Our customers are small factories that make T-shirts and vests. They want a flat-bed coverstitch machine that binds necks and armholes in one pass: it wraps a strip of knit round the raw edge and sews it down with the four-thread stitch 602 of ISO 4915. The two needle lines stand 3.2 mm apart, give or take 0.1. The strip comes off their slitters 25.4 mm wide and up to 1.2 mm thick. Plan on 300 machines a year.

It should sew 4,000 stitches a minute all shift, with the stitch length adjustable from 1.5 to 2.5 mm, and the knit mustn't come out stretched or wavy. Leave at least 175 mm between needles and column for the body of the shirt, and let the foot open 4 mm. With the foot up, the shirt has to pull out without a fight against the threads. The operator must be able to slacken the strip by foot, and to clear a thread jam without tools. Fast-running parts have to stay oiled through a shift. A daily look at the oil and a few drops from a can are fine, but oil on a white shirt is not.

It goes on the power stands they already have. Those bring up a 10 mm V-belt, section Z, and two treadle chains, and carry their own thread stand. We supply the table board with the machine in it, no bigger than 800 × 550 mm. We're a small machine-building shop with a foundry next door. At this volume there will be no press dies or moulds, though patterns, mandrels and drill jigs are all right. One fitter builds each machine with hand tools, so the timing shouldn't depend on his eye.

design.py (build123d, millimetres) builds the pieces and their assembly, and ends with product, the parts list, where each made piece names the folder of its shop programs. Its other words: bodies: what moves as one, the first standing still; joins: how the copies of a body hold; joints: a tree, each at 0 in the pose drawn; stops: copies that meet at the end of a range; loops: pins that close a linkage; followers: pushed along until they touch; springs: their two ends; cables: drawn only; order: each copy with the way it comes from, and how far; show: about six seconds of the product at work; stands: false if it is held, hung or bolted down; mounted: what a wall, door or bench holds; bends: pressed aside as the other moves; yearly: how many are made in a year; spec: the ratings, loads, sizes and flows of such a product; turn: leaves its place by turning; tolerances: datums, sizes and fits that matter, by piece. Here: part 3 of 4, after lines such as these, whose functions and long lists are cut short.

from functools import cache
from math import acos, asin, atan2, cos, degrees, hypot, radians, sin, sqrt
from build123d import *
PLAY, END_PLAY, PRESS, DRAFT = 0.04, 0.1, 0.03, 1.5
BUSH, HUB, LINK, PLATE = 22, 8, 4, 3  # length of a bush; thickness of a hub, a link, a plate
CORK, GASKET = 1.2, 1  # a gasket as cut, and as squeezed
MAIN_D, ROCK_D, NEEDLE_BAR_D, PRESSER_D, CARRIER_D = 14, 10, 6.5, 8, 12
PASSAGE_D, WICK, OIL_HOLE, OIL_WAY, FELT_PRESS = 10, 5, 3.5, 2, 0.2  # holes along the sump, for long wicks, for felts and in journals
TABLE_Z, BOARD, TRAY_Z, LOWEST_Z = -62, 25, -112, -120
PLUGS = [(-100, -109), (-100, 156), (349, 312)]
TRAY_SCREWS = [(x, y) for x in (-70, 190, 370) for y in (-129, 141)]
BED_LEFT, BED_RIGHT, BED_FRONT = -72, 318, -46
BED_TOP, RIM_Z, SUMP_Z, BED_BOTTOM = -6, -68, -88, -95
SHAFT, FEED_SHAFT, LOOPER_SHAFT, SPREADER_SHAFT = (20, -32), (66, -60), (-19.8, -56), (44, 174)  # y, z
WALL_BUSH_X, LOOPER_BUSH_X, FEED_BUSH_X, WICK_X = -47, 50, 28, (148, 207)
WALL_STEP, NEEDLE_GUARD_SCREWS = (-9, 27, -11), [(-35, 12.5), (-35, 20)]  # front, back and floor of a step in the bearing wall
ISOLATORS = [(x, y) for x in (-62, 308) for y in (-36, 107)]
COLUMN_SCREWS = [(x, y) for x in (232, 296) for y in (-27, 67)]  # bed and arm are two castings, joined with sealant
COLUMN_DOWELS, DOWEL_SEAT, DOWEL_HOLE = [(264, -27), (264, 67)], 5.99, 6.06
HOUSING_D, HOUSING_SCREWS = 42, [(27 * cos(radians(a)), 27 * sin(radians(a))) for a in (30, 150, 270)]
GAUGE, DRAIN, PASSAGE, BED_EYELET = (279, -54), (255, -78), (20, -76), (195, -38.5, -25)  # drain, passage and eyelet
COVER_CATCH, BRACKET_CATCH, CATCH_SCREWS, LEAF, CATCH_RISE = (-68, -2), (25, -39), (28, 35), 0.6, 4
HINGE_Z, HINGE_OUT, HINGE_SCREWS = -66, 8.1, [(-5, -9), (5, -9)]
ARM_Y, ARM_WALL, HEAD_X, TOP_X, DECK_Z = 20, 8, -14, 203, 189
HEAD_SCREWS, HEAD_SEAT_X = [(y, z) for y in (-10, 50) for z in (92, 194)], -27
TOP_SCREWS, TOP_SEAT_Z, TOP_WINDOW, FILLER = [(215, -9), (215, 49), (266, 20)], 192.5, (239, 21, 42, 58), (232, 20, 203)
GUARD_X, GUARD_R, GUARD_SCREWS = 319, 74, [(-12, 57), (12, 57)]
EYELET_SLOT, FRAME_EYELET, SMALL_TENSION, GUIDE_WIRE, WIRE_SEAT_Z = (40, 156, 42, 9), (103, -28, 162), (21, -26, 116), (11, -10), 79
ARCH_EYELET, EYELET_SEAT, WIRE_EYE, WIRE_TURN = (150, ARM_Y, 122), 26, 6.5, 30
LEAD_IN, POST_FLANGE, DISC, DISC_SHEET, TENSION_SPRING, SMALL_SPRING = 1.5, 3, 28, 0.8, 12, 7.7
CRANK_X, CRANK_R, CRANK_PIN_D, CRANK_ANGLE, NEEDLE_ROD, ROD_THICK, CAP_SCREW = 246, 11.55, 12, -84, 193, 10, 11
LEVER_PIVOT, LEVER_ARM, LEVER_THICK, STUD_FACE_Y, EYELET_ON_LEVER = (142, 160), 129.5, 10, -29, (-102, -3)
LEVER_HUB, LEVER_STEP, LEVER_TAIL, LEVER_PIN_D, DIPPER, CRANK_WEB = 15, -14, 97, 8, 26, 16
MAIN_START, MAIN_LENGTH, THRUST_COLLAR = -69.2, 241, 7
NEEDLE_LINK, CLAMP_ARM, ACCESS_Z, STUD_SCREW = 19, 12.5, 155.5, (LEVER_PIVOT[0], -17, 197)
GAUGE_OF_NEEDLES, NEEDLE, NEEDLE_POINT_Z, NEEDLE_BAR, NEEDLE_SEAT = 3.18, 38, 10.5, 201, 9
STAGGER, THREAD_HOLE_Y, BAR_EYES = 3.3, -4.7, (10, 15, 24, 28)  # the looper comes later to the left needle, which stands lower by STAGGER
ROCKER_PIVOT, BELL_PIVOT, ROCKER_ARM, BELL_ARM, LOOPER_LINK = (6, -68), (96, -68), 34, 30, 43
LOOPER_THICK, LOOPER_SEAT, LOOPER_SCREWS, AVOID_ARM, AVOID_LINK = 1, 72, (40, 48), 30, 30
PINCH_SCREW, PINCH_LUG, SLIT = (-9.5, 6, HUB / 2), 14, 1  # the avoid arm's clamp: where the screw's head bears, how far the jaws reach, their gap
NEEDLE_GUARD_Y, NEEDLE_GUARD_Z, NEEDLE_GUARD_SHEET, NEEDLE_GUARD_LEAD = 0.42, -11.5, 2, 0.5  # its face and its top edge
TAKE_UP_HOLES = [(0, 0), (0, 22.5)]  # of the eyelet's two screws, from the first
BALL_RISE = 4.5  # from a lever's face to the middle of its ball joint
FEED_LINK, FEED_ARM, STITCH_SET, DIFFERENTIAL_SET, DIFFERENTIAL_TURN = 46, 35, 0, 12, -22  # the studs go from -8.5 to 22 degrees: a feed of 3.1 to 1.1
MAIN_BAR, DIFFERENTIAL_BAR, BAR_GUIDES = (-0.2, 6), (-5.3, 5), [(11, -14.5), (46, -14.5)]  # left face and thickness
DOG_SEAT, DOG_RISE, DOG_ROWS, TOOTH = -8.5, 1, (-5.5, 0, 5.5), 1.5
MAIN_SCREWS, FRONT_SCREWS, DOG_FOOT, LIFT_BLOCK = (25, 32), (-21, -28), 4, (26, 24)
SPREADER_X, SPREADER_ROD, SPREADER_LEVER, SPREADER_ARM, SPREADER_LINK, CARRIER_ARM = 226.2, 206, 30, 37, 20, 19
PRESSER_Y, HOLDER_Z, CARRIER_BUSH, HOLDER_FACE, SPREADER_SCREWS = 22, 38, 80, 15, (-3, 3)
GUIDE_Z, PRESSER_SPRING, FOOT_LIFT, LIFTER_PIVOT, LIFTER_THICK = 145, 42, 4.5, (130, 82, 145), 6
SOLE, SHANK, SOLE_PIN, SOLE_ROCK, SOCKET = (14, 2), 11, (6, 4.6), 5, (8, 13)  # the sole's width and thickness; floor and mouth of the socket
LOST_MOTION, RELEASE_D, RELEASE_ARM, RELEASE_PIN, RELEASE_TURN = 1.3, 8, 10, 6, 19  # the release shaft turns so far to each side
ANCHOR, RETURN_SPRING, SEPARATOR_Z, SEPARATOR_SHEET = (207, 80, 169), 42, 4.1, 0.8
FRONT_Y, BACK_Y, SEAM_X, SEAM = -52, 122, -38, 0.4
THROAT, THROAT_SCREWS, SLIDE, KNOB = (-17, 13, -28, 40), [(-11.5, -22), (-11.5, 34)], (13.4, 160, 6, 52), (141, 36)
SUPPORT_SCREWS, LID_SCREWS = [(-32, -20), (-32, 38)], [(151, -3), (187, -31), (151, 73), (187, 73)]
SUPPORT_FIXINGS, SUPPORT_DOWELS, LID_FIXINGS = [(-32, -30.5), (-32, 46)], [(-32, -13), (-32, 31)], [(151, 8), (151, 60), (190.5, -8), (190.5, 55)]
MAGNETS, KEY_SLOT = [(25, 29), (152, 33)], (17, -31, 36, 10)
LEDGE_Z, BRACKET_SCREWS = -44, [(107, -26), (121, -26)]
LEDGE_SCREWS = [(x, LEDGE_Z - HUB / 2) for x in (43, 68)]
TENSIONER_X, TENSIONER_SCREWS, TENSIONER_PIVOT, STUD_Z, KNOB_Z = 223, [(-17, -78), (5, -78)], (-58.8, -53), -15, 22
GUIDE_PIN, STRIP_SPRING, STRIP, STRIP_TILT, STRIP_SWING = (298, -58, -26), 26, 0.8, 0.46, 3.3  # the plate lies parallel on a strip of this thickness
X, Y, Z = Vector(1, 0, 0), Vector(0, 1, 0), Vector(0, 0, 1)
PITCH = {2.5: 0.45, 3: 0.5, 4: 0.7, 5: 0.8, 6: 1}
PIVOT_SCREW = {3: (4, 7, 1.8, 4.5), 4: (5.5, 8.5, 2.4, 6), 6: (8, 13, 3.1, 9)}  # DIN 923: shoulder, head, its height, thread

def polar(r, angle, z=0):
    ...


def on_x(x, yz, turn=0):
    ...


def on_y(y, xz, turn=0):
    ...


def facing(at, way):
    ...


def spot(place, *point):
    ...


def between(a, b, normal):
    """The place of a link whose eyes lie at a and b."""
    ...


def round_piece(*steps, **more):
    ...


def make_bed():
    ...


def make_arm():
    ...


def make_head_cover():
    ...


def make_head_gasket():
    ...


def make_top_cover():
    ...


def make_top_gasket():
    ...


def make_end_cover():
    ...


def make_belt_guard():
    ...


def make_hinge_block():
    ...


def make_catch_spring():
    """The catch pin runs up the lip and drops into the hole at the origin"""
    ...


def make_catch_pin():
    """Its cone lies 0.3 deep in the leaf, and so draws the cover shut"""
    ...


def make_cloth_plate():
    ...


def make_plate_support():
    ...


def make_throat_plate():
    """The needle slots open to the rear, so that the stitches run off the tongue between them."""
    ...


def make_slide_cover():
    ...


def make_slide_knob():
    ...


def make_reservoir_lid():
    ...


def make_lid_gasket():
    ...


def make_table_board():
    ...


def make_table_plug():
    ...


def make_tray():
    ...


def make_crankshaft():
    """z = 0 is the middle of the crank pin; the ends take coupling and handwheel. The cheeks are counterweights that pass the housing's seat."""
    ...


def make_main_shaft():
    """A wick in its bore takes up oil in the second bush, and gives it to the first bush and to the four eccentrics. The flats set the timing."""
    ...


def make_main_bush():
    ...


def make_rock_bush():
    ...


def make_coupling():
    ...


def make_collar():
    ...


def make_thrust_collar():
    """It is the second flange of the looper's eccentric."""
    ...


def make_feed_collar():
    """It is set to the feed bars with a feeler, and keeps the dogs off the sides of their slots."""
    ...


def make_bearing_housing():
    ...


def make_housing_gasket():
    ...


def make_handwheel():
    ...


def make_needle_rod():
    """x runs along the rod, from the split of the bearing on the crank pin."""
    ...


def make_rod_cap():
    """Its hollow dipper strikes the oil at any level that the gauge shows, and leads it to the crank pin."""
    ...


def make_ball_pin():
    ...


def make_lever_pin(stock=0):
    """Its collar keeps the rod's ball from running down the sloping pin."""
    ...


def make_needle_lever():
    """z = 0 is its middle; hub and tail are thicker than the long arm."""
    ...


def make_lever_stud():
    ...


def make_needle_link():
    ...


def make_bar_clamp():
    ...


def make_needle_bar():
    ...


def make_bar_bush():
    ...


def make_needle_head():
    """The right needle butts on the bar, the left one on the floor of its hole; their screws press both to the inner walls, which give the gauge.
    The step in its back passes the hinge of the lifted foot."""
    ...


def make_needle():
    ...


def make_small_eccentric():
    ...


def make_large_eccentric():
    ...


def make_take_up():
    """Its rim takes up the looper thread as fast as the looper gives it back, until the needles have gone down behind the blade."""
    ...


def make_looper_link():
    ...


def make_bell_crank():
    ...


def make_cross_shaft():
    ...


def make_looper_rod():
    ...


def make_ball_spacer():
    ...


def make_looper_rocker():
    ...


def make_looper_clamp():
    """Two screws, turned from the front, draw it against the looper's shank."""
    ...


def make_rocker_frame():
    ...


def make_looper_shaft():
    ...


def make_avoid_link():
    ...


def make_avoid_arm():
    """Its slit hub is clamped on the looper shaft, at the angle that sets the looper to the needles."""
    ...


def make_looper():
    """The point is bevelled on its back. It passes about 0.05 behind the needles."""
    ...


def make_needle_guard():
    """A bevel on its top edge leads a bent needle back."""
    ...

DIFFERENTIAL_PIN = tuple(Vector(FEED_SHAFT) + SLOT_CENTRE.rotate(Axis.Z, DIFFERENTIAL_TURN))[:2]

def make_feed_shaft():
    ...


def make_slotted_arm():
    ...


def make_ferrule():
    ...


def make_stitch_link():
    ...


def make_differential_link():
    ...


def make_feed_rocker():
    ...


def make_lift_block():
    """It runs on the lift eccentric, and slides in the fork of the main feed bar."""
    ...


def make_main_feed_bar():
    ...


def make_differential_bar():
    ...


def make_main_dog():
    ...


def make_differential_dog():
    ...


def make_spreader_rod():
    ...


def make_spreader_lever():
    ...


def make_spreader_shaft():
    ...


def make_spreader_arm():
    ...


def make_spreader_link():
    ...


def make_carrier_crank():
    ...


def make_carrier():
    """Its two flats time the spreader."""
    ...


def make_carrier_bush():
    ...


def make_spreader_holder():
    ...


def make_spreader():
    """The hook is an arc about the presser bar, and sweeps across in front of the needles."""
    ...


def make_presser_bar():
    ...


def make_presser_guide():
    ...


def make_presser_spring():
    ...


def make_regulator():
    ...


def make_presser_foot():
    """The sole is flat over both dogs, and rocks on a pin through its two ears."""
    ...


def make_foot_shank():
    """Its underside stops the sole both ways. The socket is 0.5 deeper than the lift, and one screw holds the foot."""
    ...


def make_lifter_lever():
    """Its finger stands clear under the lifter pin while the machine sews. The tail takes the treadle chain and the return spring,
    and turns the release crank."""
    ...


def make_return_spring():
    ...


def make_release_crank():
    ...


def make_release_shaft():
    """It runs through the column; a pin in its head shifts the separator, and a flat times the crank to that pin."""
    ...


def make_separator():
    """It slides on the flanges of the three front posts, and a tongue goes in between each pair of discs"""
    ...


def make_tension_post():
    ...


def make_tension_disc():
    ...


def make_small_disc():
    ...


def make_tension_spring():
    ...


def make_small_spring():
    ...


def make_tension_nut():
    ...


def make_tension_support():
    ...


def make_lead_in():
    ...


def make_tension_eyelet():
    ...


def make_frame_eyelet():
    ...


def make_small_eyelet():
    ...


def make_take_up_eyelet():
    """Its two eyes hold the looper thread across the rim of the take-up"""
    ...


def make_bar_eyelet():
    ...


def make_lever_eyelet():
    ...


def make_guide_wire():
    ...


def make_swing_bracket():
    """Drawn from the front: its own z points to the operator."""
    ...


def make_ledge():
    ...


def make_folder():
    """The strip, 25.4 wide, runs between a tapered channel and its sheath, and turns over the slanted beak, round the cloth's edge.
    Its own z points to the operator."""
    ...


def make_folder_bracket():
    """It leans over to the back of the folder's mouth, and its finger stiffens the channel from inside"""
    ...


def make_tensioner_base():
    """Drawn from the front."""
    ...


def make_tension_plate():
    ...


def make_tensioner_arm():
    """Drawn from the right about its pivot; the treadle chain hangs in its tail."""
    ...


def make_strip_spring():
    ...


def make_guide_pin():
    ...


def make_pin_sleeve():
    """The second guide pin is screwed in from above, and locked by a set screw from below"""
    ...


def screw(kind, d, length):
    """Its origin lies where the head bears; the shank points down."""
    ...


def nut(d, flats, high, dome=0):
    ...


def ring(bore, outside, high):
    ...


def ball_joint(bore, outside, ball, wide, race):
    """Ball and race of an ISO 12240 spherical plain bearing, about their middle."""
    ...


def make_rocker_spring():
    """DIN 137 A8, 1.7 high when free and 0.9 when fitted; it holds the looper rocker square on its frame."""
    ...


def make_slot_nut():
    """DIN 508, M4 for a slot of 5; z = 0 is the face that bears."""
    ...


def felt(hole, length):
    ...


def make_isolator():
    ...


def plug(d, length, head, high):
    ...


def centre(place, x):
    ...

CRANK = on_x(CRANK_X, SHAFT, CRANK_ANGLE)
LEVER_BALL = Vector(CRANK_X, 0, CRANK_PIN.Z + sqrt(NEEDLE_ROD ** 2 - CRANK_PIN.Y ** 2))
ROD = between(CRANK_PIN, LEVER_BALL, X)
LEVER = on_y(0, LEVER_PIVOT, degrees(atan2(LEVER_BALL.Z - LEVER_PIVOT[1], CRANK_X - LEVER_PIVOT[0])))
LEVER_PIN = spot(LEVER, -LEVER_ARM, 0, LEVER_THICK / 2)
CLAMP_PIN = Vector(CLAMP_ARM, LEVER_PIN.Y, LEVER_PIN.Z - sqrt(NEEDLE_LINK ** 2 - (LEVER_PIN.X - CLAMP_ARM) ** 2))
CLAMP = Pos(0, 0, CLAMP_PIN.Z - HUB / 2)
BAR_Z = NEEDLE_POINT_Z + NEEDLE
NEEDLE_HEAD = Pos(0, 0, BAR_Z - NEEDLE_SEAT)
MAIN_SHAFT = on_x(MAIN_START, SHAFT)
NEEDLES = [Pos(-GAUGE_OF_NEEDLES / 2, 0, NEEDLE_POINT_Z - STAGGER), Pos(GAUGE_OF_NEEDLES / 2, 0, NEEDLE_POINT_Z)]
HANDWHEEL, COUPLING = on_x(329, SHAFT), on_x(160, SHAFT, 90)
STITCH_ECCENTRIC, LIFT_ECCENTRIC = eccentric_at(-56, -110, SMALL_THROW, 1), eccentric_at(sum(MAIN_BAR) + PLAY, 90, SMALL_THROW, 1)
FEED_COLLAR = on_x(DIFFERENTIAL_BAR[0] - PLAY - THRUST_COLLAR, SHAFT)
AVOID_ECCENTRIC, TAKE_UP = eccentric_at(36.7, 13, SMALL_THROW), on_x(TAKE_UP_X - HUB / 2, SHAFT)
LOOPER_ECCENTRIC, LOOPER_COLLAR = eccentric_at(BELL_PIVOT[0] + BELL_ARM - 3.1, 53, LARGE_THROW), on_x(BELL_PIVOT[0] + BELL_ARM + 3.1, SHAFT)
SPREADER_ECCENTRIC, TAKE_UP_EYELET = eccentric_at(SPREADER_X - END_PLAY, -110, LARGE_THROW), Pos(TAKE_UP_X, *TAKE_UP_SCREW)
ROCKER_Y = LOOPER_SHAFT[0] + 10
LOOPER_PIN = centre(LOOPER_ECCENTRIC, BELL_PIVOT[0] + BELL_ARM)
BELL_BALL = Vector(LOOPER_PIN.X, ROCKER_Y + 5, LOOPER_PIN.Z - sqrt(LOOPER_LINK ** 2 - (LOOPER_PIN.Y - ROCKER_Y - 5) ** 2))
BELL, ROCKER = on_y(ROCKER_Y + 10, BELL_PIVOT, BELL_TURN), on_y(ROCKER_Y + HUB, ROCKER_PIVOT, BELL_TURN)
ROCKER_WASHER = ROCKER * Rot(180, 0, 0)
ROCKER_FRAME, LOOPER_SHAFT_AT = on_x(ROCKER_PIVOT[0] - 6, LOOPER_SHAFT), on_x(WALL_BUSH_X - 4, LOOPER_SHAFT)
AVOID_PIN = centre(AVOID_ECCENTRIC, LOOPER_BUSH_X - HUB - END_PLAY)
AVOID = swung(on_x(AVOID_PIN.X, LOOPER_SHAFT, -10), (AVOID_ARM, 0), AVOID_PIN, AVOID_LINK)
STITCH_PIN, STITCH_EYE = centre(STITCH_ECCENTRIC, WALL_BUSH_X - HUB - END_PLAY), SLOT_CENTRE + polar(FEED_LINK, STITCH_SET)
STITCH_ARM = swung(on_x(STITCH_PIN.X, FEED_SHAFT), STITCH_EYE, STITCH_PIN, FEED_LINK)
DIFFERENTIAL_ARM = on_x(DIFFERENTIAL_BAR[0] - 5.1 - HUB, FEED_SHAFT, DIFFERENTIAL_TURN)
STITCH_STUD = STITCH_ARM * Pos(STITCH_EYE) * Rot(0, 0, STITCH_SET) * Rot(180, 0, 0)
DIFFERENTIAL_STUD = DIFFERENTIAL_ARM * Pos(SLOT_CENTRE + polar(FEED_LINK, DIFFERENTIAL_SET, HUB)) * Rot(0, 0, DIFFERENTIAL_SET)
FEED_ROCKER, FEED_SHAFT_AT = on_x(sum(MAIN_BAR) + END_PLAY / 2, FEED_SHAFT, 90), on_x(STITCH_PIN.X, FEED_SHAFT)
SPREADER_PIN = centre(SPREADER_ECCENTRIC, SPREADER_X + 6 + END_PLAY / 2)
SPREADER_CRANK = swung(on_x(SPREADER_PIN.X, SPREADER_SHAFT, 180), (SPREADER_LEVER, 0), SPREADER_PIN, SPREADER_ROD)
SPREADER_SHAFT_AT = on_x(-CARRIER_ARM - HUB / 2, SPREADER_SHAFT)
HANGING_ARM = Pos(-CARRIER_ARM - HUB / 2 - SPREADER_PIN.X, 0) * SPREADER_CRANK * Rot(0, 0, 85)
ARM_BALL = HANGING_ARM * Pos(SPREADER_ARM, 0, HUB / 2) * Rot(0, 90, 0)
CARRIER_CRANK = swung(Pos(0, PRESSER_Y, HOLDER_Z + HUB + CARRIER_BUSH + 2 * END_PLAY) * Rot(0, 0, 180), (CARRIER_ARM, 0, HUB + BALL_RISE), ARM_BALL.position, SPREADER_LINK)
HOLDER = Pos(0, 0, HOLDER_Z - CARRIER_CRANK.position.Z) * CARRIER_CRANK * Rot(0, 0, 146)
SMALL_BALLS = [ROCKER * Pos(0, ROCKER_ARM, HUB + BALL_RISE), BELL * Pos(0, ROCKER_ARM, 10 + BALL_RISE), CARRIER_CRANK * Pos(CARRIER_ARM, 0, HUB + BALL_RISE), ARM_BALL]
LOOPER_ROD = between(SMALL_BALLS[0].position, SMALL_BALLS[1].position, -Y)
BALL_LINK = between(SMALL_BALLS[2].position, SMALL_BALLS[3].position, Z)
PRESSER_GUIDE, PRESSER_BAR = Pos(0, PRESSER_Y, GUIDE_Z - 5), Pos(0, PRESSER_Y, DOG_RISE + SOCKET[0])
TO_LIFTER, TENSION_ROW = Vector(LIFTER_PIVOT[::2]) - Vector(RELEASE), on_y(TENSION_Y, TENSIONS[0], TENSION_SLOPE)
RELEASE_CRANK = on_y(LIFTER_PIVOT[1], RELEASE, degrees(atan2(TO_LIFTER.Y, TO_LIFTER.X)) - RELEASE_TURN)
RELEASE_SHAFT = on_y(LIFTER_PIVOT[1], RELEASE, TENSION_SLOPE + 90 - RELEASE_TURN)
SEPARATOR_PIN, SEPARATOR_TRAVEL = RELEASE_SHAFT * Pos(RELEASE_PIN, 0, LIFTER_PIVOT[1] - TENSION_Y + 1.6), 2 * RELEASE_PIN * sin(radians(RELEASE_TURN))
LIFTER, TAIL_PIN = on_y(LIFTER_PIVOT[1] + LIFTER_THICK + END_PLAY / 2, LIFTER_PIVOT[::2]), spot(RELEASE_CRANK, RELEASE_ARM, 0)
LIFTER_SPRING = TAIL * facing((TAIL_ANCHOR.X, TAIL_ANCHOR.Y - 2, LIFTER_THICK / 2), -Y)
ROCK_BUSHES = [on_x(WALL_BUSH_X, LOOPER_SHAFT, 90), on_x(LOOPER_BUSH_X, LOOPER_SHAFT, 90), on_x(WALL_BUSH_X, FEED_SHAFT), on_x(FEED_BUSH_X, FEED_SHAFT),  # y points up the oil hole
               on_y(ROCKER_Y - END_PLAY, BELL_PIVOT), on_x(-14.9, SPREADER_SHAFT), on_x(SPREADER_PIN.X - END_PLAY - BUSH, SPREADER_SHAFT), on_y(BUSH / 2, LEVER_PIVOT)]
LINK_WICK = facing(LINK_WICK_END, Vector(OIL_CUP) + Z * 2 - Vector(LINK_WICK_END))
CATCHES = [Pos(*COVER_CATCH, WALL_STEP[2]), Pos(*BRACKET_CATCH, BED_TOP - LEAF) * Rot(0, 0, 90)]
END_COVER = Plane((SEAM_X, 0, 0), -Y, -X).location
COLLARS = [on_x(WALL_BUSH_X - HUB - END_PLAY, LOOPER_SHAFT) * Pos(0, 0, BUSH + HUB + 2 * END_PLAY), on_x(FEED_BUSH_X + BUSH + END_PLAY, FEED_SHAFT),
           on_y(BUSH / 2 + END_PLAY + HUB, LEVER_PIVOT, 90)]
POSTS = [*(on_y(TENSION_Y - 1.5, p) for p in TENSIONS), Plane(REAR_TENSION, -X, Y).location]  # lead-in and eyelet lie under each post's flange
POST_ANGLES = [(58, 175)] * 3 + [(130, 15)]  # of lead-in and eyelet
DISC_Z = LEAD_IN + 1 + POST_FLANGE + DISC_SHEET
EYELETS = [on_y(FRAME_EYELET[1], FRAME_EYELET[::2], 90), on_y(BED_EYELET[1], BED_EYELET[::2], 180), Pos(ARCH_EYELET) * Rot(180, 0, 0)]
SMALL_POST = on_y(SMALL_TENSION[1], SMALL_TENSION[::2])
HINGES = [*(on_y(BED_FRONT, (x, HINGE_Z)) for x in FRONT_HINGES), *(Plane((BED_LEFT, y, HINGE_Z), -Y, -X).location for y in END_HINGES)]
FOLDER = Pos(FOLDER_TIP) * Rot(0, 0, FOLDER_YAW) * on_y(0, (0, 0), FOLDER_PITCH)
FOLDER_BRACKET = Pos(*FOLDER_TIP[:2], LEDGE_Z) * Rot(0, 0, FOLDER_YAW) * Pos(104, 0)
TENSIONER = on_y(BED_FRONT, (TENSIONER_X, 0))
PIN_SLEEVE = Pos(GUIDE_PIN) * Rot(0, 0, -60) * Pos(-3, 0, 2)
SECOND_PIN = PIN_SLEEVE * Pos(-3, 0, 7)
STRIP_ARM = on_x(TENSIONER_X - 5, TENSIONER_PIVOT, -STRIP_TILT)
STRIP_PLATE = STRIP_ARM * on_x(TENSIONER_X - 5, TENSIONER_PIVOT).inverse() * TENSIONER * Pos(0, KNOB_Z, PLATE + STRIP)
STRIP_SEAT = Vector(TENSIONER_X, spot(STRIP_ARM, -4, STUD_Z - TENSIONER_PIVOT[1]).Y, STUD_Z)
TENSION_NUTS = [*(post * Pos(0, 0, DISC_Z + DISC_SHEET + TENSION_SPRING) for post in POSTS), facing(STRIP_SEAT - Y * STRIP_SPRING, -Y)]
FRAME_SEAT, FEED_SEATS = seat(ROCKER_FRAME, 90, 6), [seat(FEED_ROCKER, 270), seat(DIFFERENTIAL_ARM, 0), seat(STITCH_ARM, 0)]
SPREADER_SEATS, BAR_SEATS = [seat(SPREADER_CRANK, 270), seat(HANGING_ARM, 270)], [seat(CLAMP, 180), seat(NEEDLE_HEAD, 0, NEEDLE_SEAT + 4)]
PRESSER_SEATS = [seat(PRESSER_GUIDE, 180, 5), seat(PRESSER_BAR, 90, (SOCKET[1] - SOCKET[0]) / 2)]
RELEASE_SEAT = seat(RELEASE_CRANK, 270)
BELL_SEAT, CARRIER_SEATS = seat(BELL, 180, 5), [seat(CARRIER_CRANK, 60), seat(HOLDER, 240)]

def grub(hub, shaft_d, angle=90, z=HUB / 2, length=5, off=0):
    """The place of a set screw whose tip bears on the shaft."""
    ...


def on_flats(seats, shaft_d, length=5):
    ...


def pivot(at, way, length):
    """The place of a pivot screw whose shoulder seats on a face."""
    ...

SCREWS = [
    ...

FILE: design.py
    ("ISO7045 M4x12", "frame", "@housing", [on_x(BED_RIGHT + GASKET + 6, SHAFT) * Pos(*p) for p in HOUSING_SCREWS]),
    ("ISO4026 M4x5", "looper shaft", "Looper shaft-1", [grub(COLLARS[0], ROCK_D), *on_flats([FRAME_SEAT], ROCK_D)]),
    ("ISO4762 M4x12", "looper shaft", "Looper shaft-1", [AVOID * facing(PINCH_SCREW, Y)]),

    ("DIN923 M3x4", "looper shaft", "Avoid arm-1", [pivot(spot(AVOID, AVOID_ARM, 0), -X, LINK)]),
    ("DIN923 M6x12", "looper shaft", "Rocker washer-2", [pivot((ROCKER_PIVOT[0], ROCKER_Y, ROCKER_PIVOT[1]), Y, 12)]),
    ("ISO10642 M3x12", "rocker", "Looper clamp-1", [ROCKER * Pos(polar(r, LOOPER_SEAT, HUB)) for r in LOOPER_SCREWS]),
    ("ISO7045 M3x8", "frame", "Needle guard-1", [Pos(*p, WALL_STEP[2] + NEEDLE_GUARD_SHEET) for p in NEEDLE_GUARD_SCREWS]),
    ("ISO4026 M4x5", "bell crank", "Cross shaft-1", on_flats([BELL_SEAT], ROCK_D)),
    *[("ISO4762 M4x12", body, after, [ball * Pos(0, 0, 2.5)]) for ball, body, after in zip(SMALL_BALLS, ("rocker", "bell crank", "carrier"), ("@looper rod", "@looper rod", "@ball link"))],
    ("ISO4762 M4x20", "spreader shaft", "Ball spacer-5", [ARM_BALL * Pos(0, 0, BALL_RISE)]),

    ("ISO4026 M4x5", "feed shaft", "Feed shaft-1", on_flats(FEED_SEATS, ROCK_D)),

    ("ISO4026 M4x5", "feed shaft", "Collar-2", [grub(COLLARS[1], ROCK_D)]),
    ("ISO4762 M4x20", "feed shaft", "Stitch link-1", [STITCH_STUD * Pos(0, 0, 5.1)]),
    ("ISO4762 M4x20", "feed shaft", "Slot nut-2", [DIFFERENTIAL_STUD * Pos(0, 0, 5.1)]),
    ("DIN923 M4x6", "feed shaft", "Feed rocker-1", [pivot(spot(FEED_ROCKER, FEED_ARM, 0), -X, 6)]),
    ("DIN923 M3x6", "differential bar", "Differential bar-1", [pivot((sum(DIFFERENTIAL_BAR), *p), X, 6.1) for p in BAR_GUIDES]),
    ("DIN923 M3x4", "differential bar", "Differential link-1", [pivot((DIFFERENTIAL_BAR[0], *DIFFERENTIAL_PIN), -X, LINK)]),
    ("ISO10642 M3x10", "feed bar", "Main dog-1", [Pos(MAIN_BAR[0] + MAIN_BAR[1] / 2, y, DOG_SEAT + DOG_FOOT) for y in MAIN_SCREWS]),
    ("ISO10642 M3x10", "differential bar", "Differential dog-1", [Pos(DIFFERENTIAL_BAR[0] + DIFFERENTIAL_BAR[1] / 2, y, DOG_SEAT + DOG_FOOT) for y in FRONT_SCREWS]),
    ("DIN923 M4x6", "spreader shaft", "Spreader lever-1", [pivot(spot(SPREADER_CRANK, SPREADER_LEVER, 0), -X, 6)]),
    ("ISO4762 M6x40", "frame", "@arm", [facing((*p, BED_TOP - 30), -Z) for p in COLUMN_SCREWS]),
    ("DIN923 M4x4", "needle lever", "Needle link-1", [pivot(LEVER_PIN, -Y, LINK)]),
    ("ISO4026 M4x10", "frame", "Lever stud-1", [Pos(*STUD_SCREW[:2], LEVER_PIVOT[1] + (14 - PLAY) / 2 + 10)]),
    ("ISO4026 M4x5", "frame", "Lever stud-1", [grub(COLLARS[2], ROCK_D)]),
    ("ISO4026 M5x6", "needle bar", "Needle bar-1", on_flats(BAR_SEATS[:1], NEEDLE_BAR_D, 6)),
    ("DIN923 M4x4", "needle bar", "Needle bar-1", [pivot(CLAMP_PIN, -Y, LINK)]),
    ("ISO4026 M3x3", "needle bar", "Needle head-1", on_flats(BAR_SEATS[1:], NEEDLE_BAR_D, 3)),
    ("ISO4026 M2.5x4", "needle bar", "Needle-2", [NEEDLE_HEAD * facing(polar(GAUGE_OF_NEEDLES / 2 + 4.81, a, 3), polar(1, a)) for a in (0, 180)]),
    ("ISO7045 M3x6", "needle bar", "Bar eyelet-1", [Pos(0, 0, BAR_Z + NEEDLE_BAR + 1.2)]),
    ("ISO4026 M5x6", "spreader shaft", "Spreader arm-1", on_flats(SPREADER_SEATS, ROCK_D, 6)),
    ("ISO4026 M4x5", "carrier", "Spreader holder-1", on_flats(CARRIER_SEATS, CARRIER_D)),
    ("ISO7045 M2.5x6", "carrier", "Spreader-1", [HOLDER * facing((HOLDER_FACE + 1.2, y, HUB / 2), X) for y in SPREADER_SCREWS]),
    ("ISO4026 M4x5", "presser", "Presser bar-1", on_flats(PRESSER_SEATS[:1], PRESSER_D)),
    ("ISO4026 M3x3", "presser", "Presser bar-1", on_flats(PRESSER_SEATS[1:], PRESSER_D, 3)),
    ("DIN923 M6x6", "frame", "Lifter lever-1", [pivot(LIFTER_PIVOT, Y, LIFTER_THICK)]),
    ("ISO4026 M4x5", "release shaft", "Release crank-1", on_flats([RELEASE_SEAT], RELEASE_D)),
    ("DIN923 M4x6", "release shaft", "Lifter lever-1", [pivot(TAIL_PIN, Y, LIFTER_THICK)]),
    ("ISO7045 M4x20", "frame", "Head cover-1", [facing((HEAD_SEAT_X, *p), -X) for p in HEAD_SCREWS]),
    ("ISO7045 M4x8", "frame", "Top cover-1", [Pos(*p, TOP_SEAT_Z) for p in TOP_SCREWS]),
    ("ISO7045 M4x12", "frame", "Belt guard-1", [on_x(GUARD_X + 5, SHAFT) * Pos(*p) for p in GUARD_SCREWS]),
    ("ISO10642 M4x12", "frame", "Cloth plate-1", [Pos(*p) for p in SUPPORT_SCREWS + LID_SCREWS]),
    ("ISO10642 M3x8", "frame", "@support", [Pos(*p, -PLATE) for p in SUPPORT_FIXINGS]),
    ("ISO10642 M3x8", "frame", "Reservoir lid-1", [Pos(*p, -PLATE) for p in LID_FIXINGS]),
    ("ISO7045 M2.5x6", "frame", "Catch spring-1", [CATCHES[0] * Pos(x, 0, LEAF) for x in CATCH_SCREWS]),
    ("ISO7045 M2.5x3", "frame", "Catch spring-2", [CATCHES[1] * facing((x, 0, 0), -Z) for x in CATCH_SCREWS]),
    ("ISO10642 M3x6", "frame", "Throat plate-1", [Pos(*p) for p in THROAT_SCREWS]),
    *[("ISO10642 M3x16", "frame", f"Hinge block-{k + 1}", [hinge * Pos(*p, 12) for p in HINGE_SCREWS]) for k, hinge in enumerate(HINGES)],
    *[("ISO7045 M3x6", "frame", f"Frame eyelet-{k + 1}", [place * Pos(0, 0, 1)]) for k, place in enumerate(EYELETS)],
    ("ISO7045 M3x6", "frame", "Take-up eyelet-1", [TAKE_UP_EYELET * Pos(*p, 1) for p in TAKE_UP_HOLES]),
    ("DIN923 M3x10", "frame", "Small spring-1", [pivot(spot(SMALL_POST, 0, 0, 1), -Y, 10)]),
    ("DIN923 M3x10", "frame", "Lifter lever-1", [pivot(ANCHOR, Y, 10)]),
    ("ISO10642 M3x8", "swing bracket", "Ledge-1", [on_y(FRONT_Y, p) for p in LEDGE_SCREWS]),
    ("ISO7045 M3x8", "swing bracket", "@folder", [Pos(*p, LEDGE_Z + PLATE) for p in BRACKET_SCREWS]),
    ("ISO7045 M4x12", "frame", "Tensioner base-1", [TENSIONER * Pos(*p, PLATE) for p in TENSIONER_SCREWS]),
    ("ISO10642 M3x16", "strip arm", "Tension plate-1", [STRIP_PLATE * Rot(180, 0, 0)]),
    ("DIN923 M6x10", "frame", "@strip arm", [pivot((TENSIONER_X + 5.1, *TENSIONER_PIVOT), -X, 10)]),
    ("ISO4026 M4x5", "frame", "Guide pin-2", [SECOND_PIN * facing((0, 0, -5), -Z)]),
    ("ISO4026 M3x3", "frame", "@pin sleeve", [PIN_SLEEVE * facing((3, -2 - 3, 7), -Y)]),
    ("TAPPING 4.2x19", "frame", "Tray-1", [facing((*p, TABLE_Z - BOARD - 2), -Z) for p in TRAY_SCREWS]),
]
FASTENERS = {}
for kind, body, after, places in SCREWS:
    for place in places:
        FASTENERS[f"Screw {kind}-{sum(row[0] == kind for row in FASTENERS.values()) + 1}"] = kind, body, after, place


def sizes(kind):
    standard, size = kind.split()
    return standard, *map(float, size.lstrip("M").split("x"))


def screws(kind):
    return [place * screw(*sizes(kind)) for other, _, _, place in FASTENERS.values() if other == kind]


def copies(piece, places):
    return [place * piece for place in places]


if __name__ == "__main__":
    small_ball, small_race = ball_joint(4, 12, 8, 5, 3)
    large_ball, large_race = ball_joint(6, 14, 10, 6, 4)
    lever_ball, lever_race = ball_joint(LEVER_PIN_D, 16, 13, 8, 5)
    looper_link, squeezed = between(LOOPER_PIN, BELL_BALL, X), Pos(0, 0, (GASKET - CORK) / 2)
    assembly = Compound(children=[
        Pos() * make_bed(),  # Bed-1
        Pos() * make_arm(),  # Arm-1
        Pos() * make_head_cover(),  # Head cover-1
        on_x(HEAD_X - GASKET, (0, 0)) * squeezed * make_head_gasket(),  # Head gasket-1
        Pos() * make_top_cover(),  # Top cover-1
        Pos(0, 0, DECK_Z) * squeezed * make_top_gasket(),  # Top gasket-1
        END_COVER * make_end_cover(),  # End cover-1
        *copies(make_catch_spring(), CATCHES),  # Catch spring
        *copies(make_catch_pin(), [place * Pos(0, 0, LEAF + CATCH_RISE) for place in CATCHES]),  # Catch pin
        on_x(GUARD_X, SHAFT) * make_belt_guard(),  # Belt guard-1
        *copies(make_hinge_block(), HINGES),  # Hinge block
        *copies(round_piece((4, 30)), [HINGES[k] * facing((u, 0, HINGE_OUT), X * way) for k, u, way in ((0, -6, 1), (1, 6, -1), (2, -15, 1), (3, 15, -1))]),  # Hinge pin
        HINGES[0] * facing((10.05, 0, HINGE_OUT), X) * ring(4.3, 9, 0.5),  # Wave washer-1
        *copies(round_piece((6, 20), edge=0.6), [Pos(*p, BED_TOP - 10) for p in COLUMN_DOWELS]),  # Dowel
        *copies(make_isolator(), [Pos(*p, BED_BOTTOM) for p in ISOLATORS]),  # Isolator
        *copies(plug(12, 7, 17, 3), [Pos(FILLER), on_y(BED_FRONT, DRAIN), on_x(BED_RIGHT, PASSAGE)]),  # Oil plug
        on_y(BED_FRONT + 7, GAUGE) * plug(16, 9, 22, 5),  # Sight gauge-1
        Pos(0, 0, -PLATE) * make_cloth_plate(),  # Cloth plate-1
        Pos(0, 0, BED_TOP) * make_plate_support(),  # Plate support-1
        *copies(round_piece((3, 8), edge=0.3), [Pos(*p, BED_TOP - 5.2) for p in SUPPORT_DOWELS]),  # Support dowel
        *copies(round_piece((6, 2), edge=0.1), [Pos(*p, -PLATE - 2) for p in MAGNETS]),  # Magnet
        Pos(0, 0, -PLATE) * make_throat_plate(),  # Throat plate-1
        Pos(0, 0, -PLATE) * make_slide_cover(),  # Slide cover-1
        Pos(*KNOB) * make_slide_knob(),  # Slide knob-1
        Pos(0, 0, BED_TOP + GASKET) * make_reservoir_lid(),  # Reservoir lid-1
        Pos(0, 0, BED_TOP) * squeezed * make_lid_gasket(),  # Lid gasket-1
        Pos(0, 0, TABLE_Z - BOARD) * make_table_board(),  # Table board-1
        *copies(make_table_plug(), [Pos(*p, TABLE_Z - 11.5) for p in PLUGS]),  # Table plug
        Pos(0, 0, TRAY_Z) * make_tray(),  # Tray-1
        CRANK * make_crankshaft(),  # Crankshaft-1
        MAIN_SHAFT * make_main_shaft(),  # Main shaft-1
        *copies(make_main_bush(), [on_x(x, SHAFT) for x in (WALL_BUSH_X, *(x - BUSH / 2 for x in WICK_X), 258.2, 295)]),  # Main bush
        *copies(make_rock_bush(), ROCK_BUSHES),  # Rock bush
        *copies(felt(WICK, 36), [facing((x, SHAFT[0], SHAFT[1] - MAIN_D / 2 + 0.1), -Z) for x in WICK_X]),  # Sump wick
        MAIN_SHAFT * Pos(0, 0, 8) * felt(4, MAIN_LENGTH - 16),  # Shaft wick-1
        on_y(STUD_FACE_Y + 94, LEVER_PIVOT) * felt(WICK, 66),  # Stud wick-1
        LINK_WICK * felt(OIL_HOLE, 22),  # Link wick-1
        *copies(felt(OIL_HOLE, 8), [place * facing((0, ROCK_D / 2 - 0.1, BUSH / 2), Y) for place in ROCK_BUSHES[:6]]),  # Oil felt
        LOOPER_COLLAR * make_thrust_collar(),  # Thrust collar-1
        FEED_COLLAR * make_feed_collar(),  # Feed collar-1
        COUPLING * make_coupling(),  # Coupling-1
        *copies(make_collar(), COLLARS),  # Collar
        on_x(BED_RIGHT + GASKET - 56, SHAFT) * make_bearing_housing(),  # Bearing housing-1
        on_x(BED_RIGHT, SHAFT) * squeezed * make_housing_gasket(),  # Housing gasket-1
        on_x(BED_RIGHT + GASKET - 1, SHAFT) * ring(MAIN_D - PLAY, 30, 7),  # Shaft seal-1
        HANDWHEEL * make_handwheel(),  # Handwheel-1
        ROD * Pos(0, 0, -ROD_THICK / 2) * make_needle_rod(),  # Needle rod-1
        ROD * Pos(0, 0, -ROD_THICK / 2) * make_rod_cap(),  # Rod cap-1
        ROD * Pos(NEEDLE_ROD, 0) * lever_race,  # Lever race-1
        facing(LEVER_BALL, Plane(LEVER).x_dir) * lever_ball,  # Lever ball-1
        LEVER * facing((LEVER_TAIL - 24, 0, 0), X) * make_lever_pin(),  # Lever pin-1
        looper_link * Pos(LOOPER_LINK, 0) * large_race,  # Large race-1
        facing(BELL_BALL, Plane(BELL).x_dir) * large_ball,  # Large ball-1
        BELL * facing((BELL_ARM - 18, 0, 5), X) * make_ball_pin(),  # Ball pin-1
        LEVER * make_needle_lever(),  # Needle lever-1
        on_y(STUD_FACE_Y + 95, LEVER_PIVOT) * make_lever_stud(),  # Lever stud-1
        between(LEVER_PIN, CLAMP_PIN, -Y) * Pos(0, 0, END_PLAY / 2) * make_needle_link(),  # Needle link-1
        CLAMP * make_bar_clamp(),  # Bar clamp-1

        Pos(0, 0, BAR_Z) * make_needle_bar(),  # Needle bar-1

        *copies(make_bar_bush(), [Pos(0, 0, z) for z in (61, 184)]),  # Bar bush
        NEEDLE_HEAD * make_needle_head(),  # Needle head-1
        *copies(make_needle(), NEEDLES),  # Needle
        *copies(make_small_eccentric(), [STITCH_ECCENTRIC, LIFT_ECCENTRIC, AVOID_ECCENTRIC]),  # Small eccentric
        *copies(make_large_eccentric(), [LOOPER_ECCENTRIC, SPREADER_ECCENTRIC]),  # Large eccentric
        TAKE_UP * make_take_up(),  # Take-up-1
        TAKE_UP_EYELET * make_take_up_eyelet(),  # Take-up eyelet-1
        looper_link * Pos(0, 0, -3) * make_looper_link(),  # Looper link-1
        BELL * make_bell_crank(),  # Bell crank-1
        BELL * make_cross_shaft(),  # Cross shaft-1
        LOOPER_ROD * Pos(0, 0, -LINK / 2) * make_looper_rod(),  # Looper rod-1
        *copies(small_race, [LOOPER_ROD, LOOPER_ROD * Pos(BELL_PIVOT[0] - ROCKER_PIVOT[0], 0), BALL_LINK, BALL_LINK * Pos(SPREADER_LINK, 0)]),  # Small race
        *copies(small_ball, SMALL_BALLS),  # Small ball
        *copies(make_ball_spacer(), [*(ball * Pos(0, 0, -BALL_RISE) for ball in SMALL_BALLS), ARM_BALL * Pos(0, 0, 2.5)]),  # Ball spacer
        ROCKER * make_looper_rocker(),  # Looper rocker-1
        ROCKER * Pos(0, 0, -LOOPER_THICK) * make_looper(),  # Looper-1
        ROCKER * Pos(0, 0, -LOOPER_THICK - PLATE) * Rot(0, 0, LOOPER_SEAT) * make_looper_clamp(),  # Looper clamp-1
        on_y(NEEDLE_GUARD_Y + NEEDLE_GUARD_SHEET, (0, 0)) * make_needle_guard(),  # Needle guard-1
        *copies(ring(8.4, 16, 1.6), [ROCKER_WASHER, ROCKER_WASHER * Pos(0, 0, 2.5)]),  # Rocker washer
        ROCKER_WASHER * Pos(0, 0, 1.5) * make_rocker_spring(),  # Rocker spring-1
        ROCKER_FRAME * make_rocker_frame(),  # Rocker frame-1
        LOOPER_SHAFT_AT * make_looper_shaft(),  # Looper shaft-1
        between(AVOID_PIN, spot(AVOID, AVOID_ARM, 0), X) * Pos(0, 0, -LINK - END_PLAY / 2) * make_avoid_link(),  # Avoid link-1
        AVOID * make_avoid_arm(),  # Avoid arm-1
        FEED_SHAFT_AT * make_feed_shaft(),  # Feed shaft-1
        *copies(make_slotted_arm(), [STITCH_ARM, DIFFERENTIAL_ARM]),  # Slotted arm
        *copies(make_ferrule(), [STITCH_STUD, DIFFERENTIAL_STUD]),  # Ferrule
        *copies(make_slot_nut(), [stud * Pos(0, 0, -HUB) for stud in (STITCH_STUD, DIFFERENTIAL_STUD)]),  # Slot nut
        SMALL_POST * Pos(0, 0, 1) * ring(4.3, 9, 0.8),  # Washer-1
        facing(Vector(GUIDE_PIN) - Z * PLATE, -Z) * nut(4, 7, 3.2),  # Lock nut-1
        between(STITCH_PIN, STITCH_STUD.position, -X) * Pos(0, 0, 1.05) * make_stitch_link(),  # Stitch link-1
        between(Vector(DIFFERENTIAL_STUD.position.X, *DIFFERENTIAL_PIN), DIFFERENTIAL_STUD.position, X) * Pos(0, 0, 1.05) * make_differential_link(),  # Differential link-1
        FEED_ROCKER * make_feed_rocker(),  # Feed rocker-1
        on_x(MAIN_BAR[0], (0, 0)) * make_main_feed_bar(),  # Main feed bar-1
        Pos(centre(LIFT_ECCENTRIC, MAIN_BAR[0])) * Plane.YZ.location * make_lift_block(),  # Lift block-1
        on_x(DIFFERENTIAL_BAR[0], (0, 0)) * make_differential_bar(),  # Differential bar-1
        Pos(0, 0, DOG_SEAT) * make_main_dog(),  # Main dog-1
        Pos(0, 0, DOG_SEAT) * make_differential_dog(),  # Differential dog-1
        between(SPREADER_PIN, spot(SPREADER_CRANK, SPREADER_LEVER, 0), X) * Pos(0, 0, -6 - END_PLAY / 2) * make_spreader_rod(),  # Spreader rod-1
        SPREADER_CRANK * make_spreader_lever(),  # Spreader lever-1
        SPREADER_SHAFT_AT * make_spreader_shaft(),  # Spreader shaft-1
        HANGING_ARM * make_spreader_arm(),  # Spreader arm-1
        BALL_LINK * Pos(0, 0, -LINK / 2) * make_spreader_link(),  # Spreader link-1
        CARRIER_CRANK * make_carrier_crank(),  # Carrier crank-1
        HOLDER * make_carrier(),  # Carrier-1
        Pos(0, PRESSER_Y, HOLDER_Z + HUB + END_PLAY) * make_carrier_bush(),  # Carrier bush-1
        HOLDER * make_spreader_holder(),  # Spreader holder-1
        HOLDER * Pos(0, 0, 9 - HOLDER_Z) * make_spreader(),  # Spreader-1
        PRESSER_BAR * make_presser_bar(),  # Presser bar-1
        PRESSER_GUIDE * make_presser_guide(),  # Presser guide-1
        PRESSER_GUIDE * facing((0, 7, 5), Y) * round_piece((6, 60), edge=0.6),  # Lifter pin-1
        PRESSER_GUIDE * Pos(0, 0, 10) * make_presser_spring(),  # Presser spring-1
        PRESSER_GUIDE * Pos(0, 0, 10 + PRESSER_SPRING) * make_regulator(),  # Regulator-1
        Pos(0, 0, DOG_RISE) * make_presser_foot(),  # Presser foot-1
        Pos(0, 0, DOG_RISE) * make_foot_shank(),  # Foot shank-1
        Pos(0, 0, DOG_RISE) * on_x(-SOLE[0] / 2, SOLE_PIN) * round_piece((2, SOLE[0]), edge=0.2),  # Sole pin-1
        LIFTER * make_lifter_lever(),  # Lifter lever-1
        LIFTER_SPRING * make_return_spring(),  # Return spring-1
        RELEASE_CRANK * make_release_crank(),  # Release crank-1
        RELEASE_SHAFT * make_release_shaft(),  # Release shaft-1
        SEPARATOR_PIN * round_piece((2, 6), edge=0.2),  # Release pin-1
        TENSION_ROW * Pos(0, 0, SEPARATOR_Z) * make_separator(),  # Separator-1
        TENSION_ROW * make_tension_support(),  # Tension support-1
        *copies(make_lead_in(), [post * Rot(0, 0, turn) for post, (turn, _) in zip(POSTS, POST_ANGLES)]),  # Lead-in
        *copies(make_tension_eyelet(), [post * Pos(0, 0, LEAD_IN) * Rot(0, 0, turn) for post, (_, turn) in zip(POSTS, POST_ANGLES)]),  # Tension eyelet
        *copies(make_tension_post(), [post * Pos(0, 0, LEAD_IN + 1 - 9) for post in POSTS]),  # Tension post
        *copies(make_tension_disc(), [post * Pos(0, 0, DISC_Z) * Rot(turn, 0, 0) for post in POSTS for turn in (180, 0)]),  # Tension disc
        *copies(make_tension_spring(), [post * Pos(0, 0, DISC_Z + DISC_SHEET) for post in POSTS]),  # Tension spring
        *copies(make_tension_nut(), TENSION_NUTS),  # Tension nut
        *copies(round_piece((2.1, 4.2), edge=0.1), [place * facing((2.2, 0, 5), X) for place in TENSION_NUTS]),  # Nut insert
        SMALL_POST * Rot(0, 0, 10) * make_small_eyelet(),  # Small eyelet-1
        *copies(make_small_disc(), [SMALL_POST * Pos(0, 0, 1.8 + DISC_SHEET) * Rot(turn, 0, 0) for turn in (180, 0)]),  # Small disc
        SMALL_POST * Pos(0, 0, 1.8 + 2 * DISC_SHEET) * make_small_spring(),  # Small spring-1
        *copies(make_frame_eyelet(), EYELETS),  # Frame eyelet
        Pos(0, 0, BAR_Z + NEEDLE_BAR) * Rot(0, 0, -90) * make_bar_eyelet(),  # Bar eyelet-1
        LEVER * Pos(*EYELET_ON_LEVER, -3) * make_lever_eyelet(),  # Lever eyelet-1
        Pos(*GUIDE_WIRE, WIRE_SEAT_Z + 6) * Rot(0, 0, WIRE_TURN) * make_guide_wire(),  # Guide wire-1
        on_y(FRONT_Y + 2, (0, 0)) * make_swing_bracket(),  # Swing bracket-1
        Pos(0, 0, LEDGE_Z - HUB) * make_ledge(),  # Ledge-1
        FOLDER_BRACKET * make_folder_bracket(),  # Folder bracket-1
        FOLDER * make_folder(),  # Folder-1
        TENSIONER * make_tensioner_base(),  # Tensioner base-1
        STRIP_PLATE * make_tension_plate(),  # Tension plate-1
        STRIP_ARM * make_tensioner_arm(),  # Tensioner arm-1
        on_x(TENSIONER_X + 5.1 + PLATE, TENSIONER_PIVOT) * nut(6, 10, 5.2),  # Pivot nut-1
        STRIP_PLATE * Pos(0, 0, PLATE + 10) * nut(3, 5.5, 2.4, 6),  # Dome nut-1
        TENSIONER * Pos(0, STUD_Z, 50) * screw("ROD", 5, 50),  # Spring stud-1
        TENSIONER * Pos(0, STUD_Z, PLATE) * nut(5, 8, 2.5),  # Stud nut-1
        facing(STRIP_SEAT, -Y) * make_strip_spring(),  # Strip spring-1
        *copies(make_guide_pin(), [Pos(GUIDE_PIN) * Pos(0, 0, -PLATE - 4), SECOND_PIN]),  # Guide pin
        PIN_SLEEVE * make_pin_sleeve(),  # Pin sleeve-1
        *screws("DIN923 M3x10"),  # Screw DIN923 M3x10
        *screws("DIN923 M3x4"),  # Screw DIN923 M3x4
        *screws("DIN923 M3x6"),  # Screw DIN923 M3x6
        *screws("DIN923 M4x4"),  # Screw DIN923 M4x4
        *screws("DIN923 M4x6"),  # Screw DIN923 M4x6
        *screws("DIN923 M6x10"),  # Screw DIN923 M6x10
        *screws("DIN923 M6x12"),  # Screw DIN923 M6x12
        *screws("DIN923 M6x6"),  # Screw DIN923 M6x6
        *screws("ISO10642 M3x10"),  # Screw ISO10642 M3x10
        *screws("ISO10642 M3x12"),  # Screw ISO10642 M3x12
        *screws("ISO10642 M3x16"),  # Screw ISO10642 M3x16
        *screws("ISO10642 M3x6"),  # Screw ISO10642 M3x6
        *screws("ISO10642 M3x8"),  # Screw ISO10642 M3x8
        *screws("ISO10642 M4x12"),  # Screw ISO10642 M4x12
        *screws("ISO4026 M2.5x4"),  # Screw ISO4026 M2.5x4
        *screws("ISO4026 M3x3"),  # Screw ISO4026 M3x3
        *screws("ISO4026 M4x10"),  # Screw ISO4026 M4x10
        *screws("ISO4026 M4x5"),  # Screw ISO4026 M4x5
        *screws("ISO4026 M5x6"),  # Screw ISO4026 M5x6
        *screws("ISO4026 M6x6"),  # Screw ISO4026 M6x6
        *screws("ISO4762 M4x12"),  # Screw ISO4762 M4x12
        *screws("ISO4762 M4x20"),  # Screw ISO4762 M4x20
        *screws("ISO4762 M6x40"),  # Screw ISO4762 M6x40
        *screws("ISO7045 M2.5x3"),  # Screw ISO7045 M2.5x3
        *screws("ISO7045 M2.5x6"),  # Screw ISO7045 M2.5x6
        *screws("ISO7045 M3x6"),  # Screw ISO7045 M3x6
        *screws("ISO7045 M3x8"),  # Screw ISO7045 M3x8
        *screws("ISO7045 M4x12"),  # Screw ISO7045 M4x12
        *screws("ISO7045 M4x20"),  # Screw ISO7045 M4x20
        *screws("ISO7045 M4x8"),  # Screw ISO7045 M4x8
        *screws("TAPPING 4.2x19"),  # Screw TAPPING 4.2x19
    ])
    assembly.location = Pos(0, 0, -LOWEST_Z)


# ---- The product

def at(*point):
    return list(Vector(*point) - Z * LOWEST_Z)


def made(material, finish, *names):
    return {name: {"folder": name.lower().replace(" ", "_").replace("-", "_"), "material": material, "finish": finish} for name in names}

def thread(male, d, start, end, pitch=None):
    return {"male": male, "d": d, "pitch": pitch or PITCH[d], "from": list(start), "to": list(end)}

def bought_screw(kind):
    standard, d, length = sizes(kind)
    if standard != "DIN923":
        return {"bought": kind}
    neck = -length - END_PLAY
    return {"bought": f"slotted shoulder screw {kind}, thread lock", "material": "steel", "finish": "blackened steel", "threads": [thread(True, d, (0, 0, neck), (0, 0, neck - PIVOT_SCREW[d][3]))]}


def put(names, way=None, travel=30, via=(), **more):
    """The step that puts these copies in, then a step for each screw that follows them; via is the screws' way out of a narrow place."""
    names = names.split(", ")
    first = {"path": [list(move) for move in way]} if isinstance(way, list) else {"from": list(way), "travel": travel} if way else {}
    return [{"put": names, **first, **more},
            *({"put": [name], "path": [list(Plane(place).z_dir * (sizes(kind)[2] + (10 if "DIN923" in kind else 6 if "4026" in kind else 1))), *map(list, via)]}
              for name, (kind, _, after, place) in FASTENERS.items() if after in names)]


def group(name, *steps):
    return [{"group": name, "steps": sum(steps, [])}]


def hinge(name, on, point, axis, **more):
    return {"name": name, "type": "hinge", "on": on, "moves": name, "at": at(point), "axis": list(axis), **more}


def slide(name, on, point, axis, ends, **more):
    return {**hinge(name, on, point, axis, **more), "type": "slide", "range": ends}


def loop(a, b, point, axis=X, **more):
    return {"between": [a, b], "at": at(point), "axis": list(axis), **more}


def tension_post(k):
    return sum((put(f"{name}-{k + 1}", Plane(POSTS[k]).z_dir) for name in ("Lead-in", "Tension eyelet", "Tension post")), [])


def tension_nut(k):
    frame = Plane(TENSION_NUTS[k])
    return group(f"nut {k + 1}", put(f"Tension nut-{k + 1}"), put(f"Nut insert-{k + 1}", frame.x_dir, 6)) + put(f"@nut {k + 1}", frame.z_dir, 14)


def tension(k):
    return sum((put(name, Plane(POSTS[k]).z_dir) for name in (f"Tension disc-{2 * k + 1}", f"Tension disc-{2 * k + 2}", f"Tension spring-{k + 1}")), []) + tension_nut(k)


def sewing_thread(*points):
    """A thread that runs straight from eye to eye; each point is a body and a place."""
    through = []
    for (body, a), (next_body, b) in zip(points, points[1:]):
        way = (Vector(b) - Vector(a)).normalized()
        through += [[body, at(Vector(a) + way * 0.3), list(way)], [next_body, at(Vector(b) - way * 0.3), list(way)]]
    return {"d": 0.5, "finish": "white cotton", "through": through}


def from_stand(k, stand):
    """From the thread stand through lead-in, discs and eyelet of a tension."""
    post, (first, last) = POSTS[k], POST_ANGLES[k]
    round_discs = [polar(13.5, first + (last - first) * share, DISC_Z) for share in (0.15, 0.45, 0.75)]
    return [("frame", stand), *(("frame", spot(post, p)) for p in (polar(42, first, 7), polar(39.7, first, 10.4), *round_discs, polar(18.5, last, 7.5)))]


def through_eyelet(k):
    return [("frame", spot(EYELETS[k], x, 0, 6)) for x in (9.5, 13.5)]


def needle_thread(k, stand):
    """Below the bar eyelet it slides over the front of the head, with no guide of its own"""
    x, top = NEEDLES[k].position.X, BAR_Z + NEEDLE_BAR
    return sewing_thread(*from_stand(k, (stand, -20, 253)), *through_eyelet(0), *(("needle lever", spot(LEVER * Pos(u), *EYELET_ON_LEVER, 27 + 3.5 * k)) for u in (2.5, -2.5)),
                         *(("needle bar", (0, -BAR_EYES[2 + k], z)) for z in (top + 2, top - 1)), *(("frame", (x, y, z)) for y, z in ((-24, 110), (-22.5, 93), (-19, 83))),
                         *(("needle bar", p) for p in ((x, THREAD_HOLE_Y, BAR_Z + 8), (x, THREAD_HOLE_Y, BAR_Z - NEEDLE_SEAT), spot(NEEDLES[k], 0, -0.6, 3.5))))


PAINT, BLACK = "#4a4f4d paint", "blackened steel"
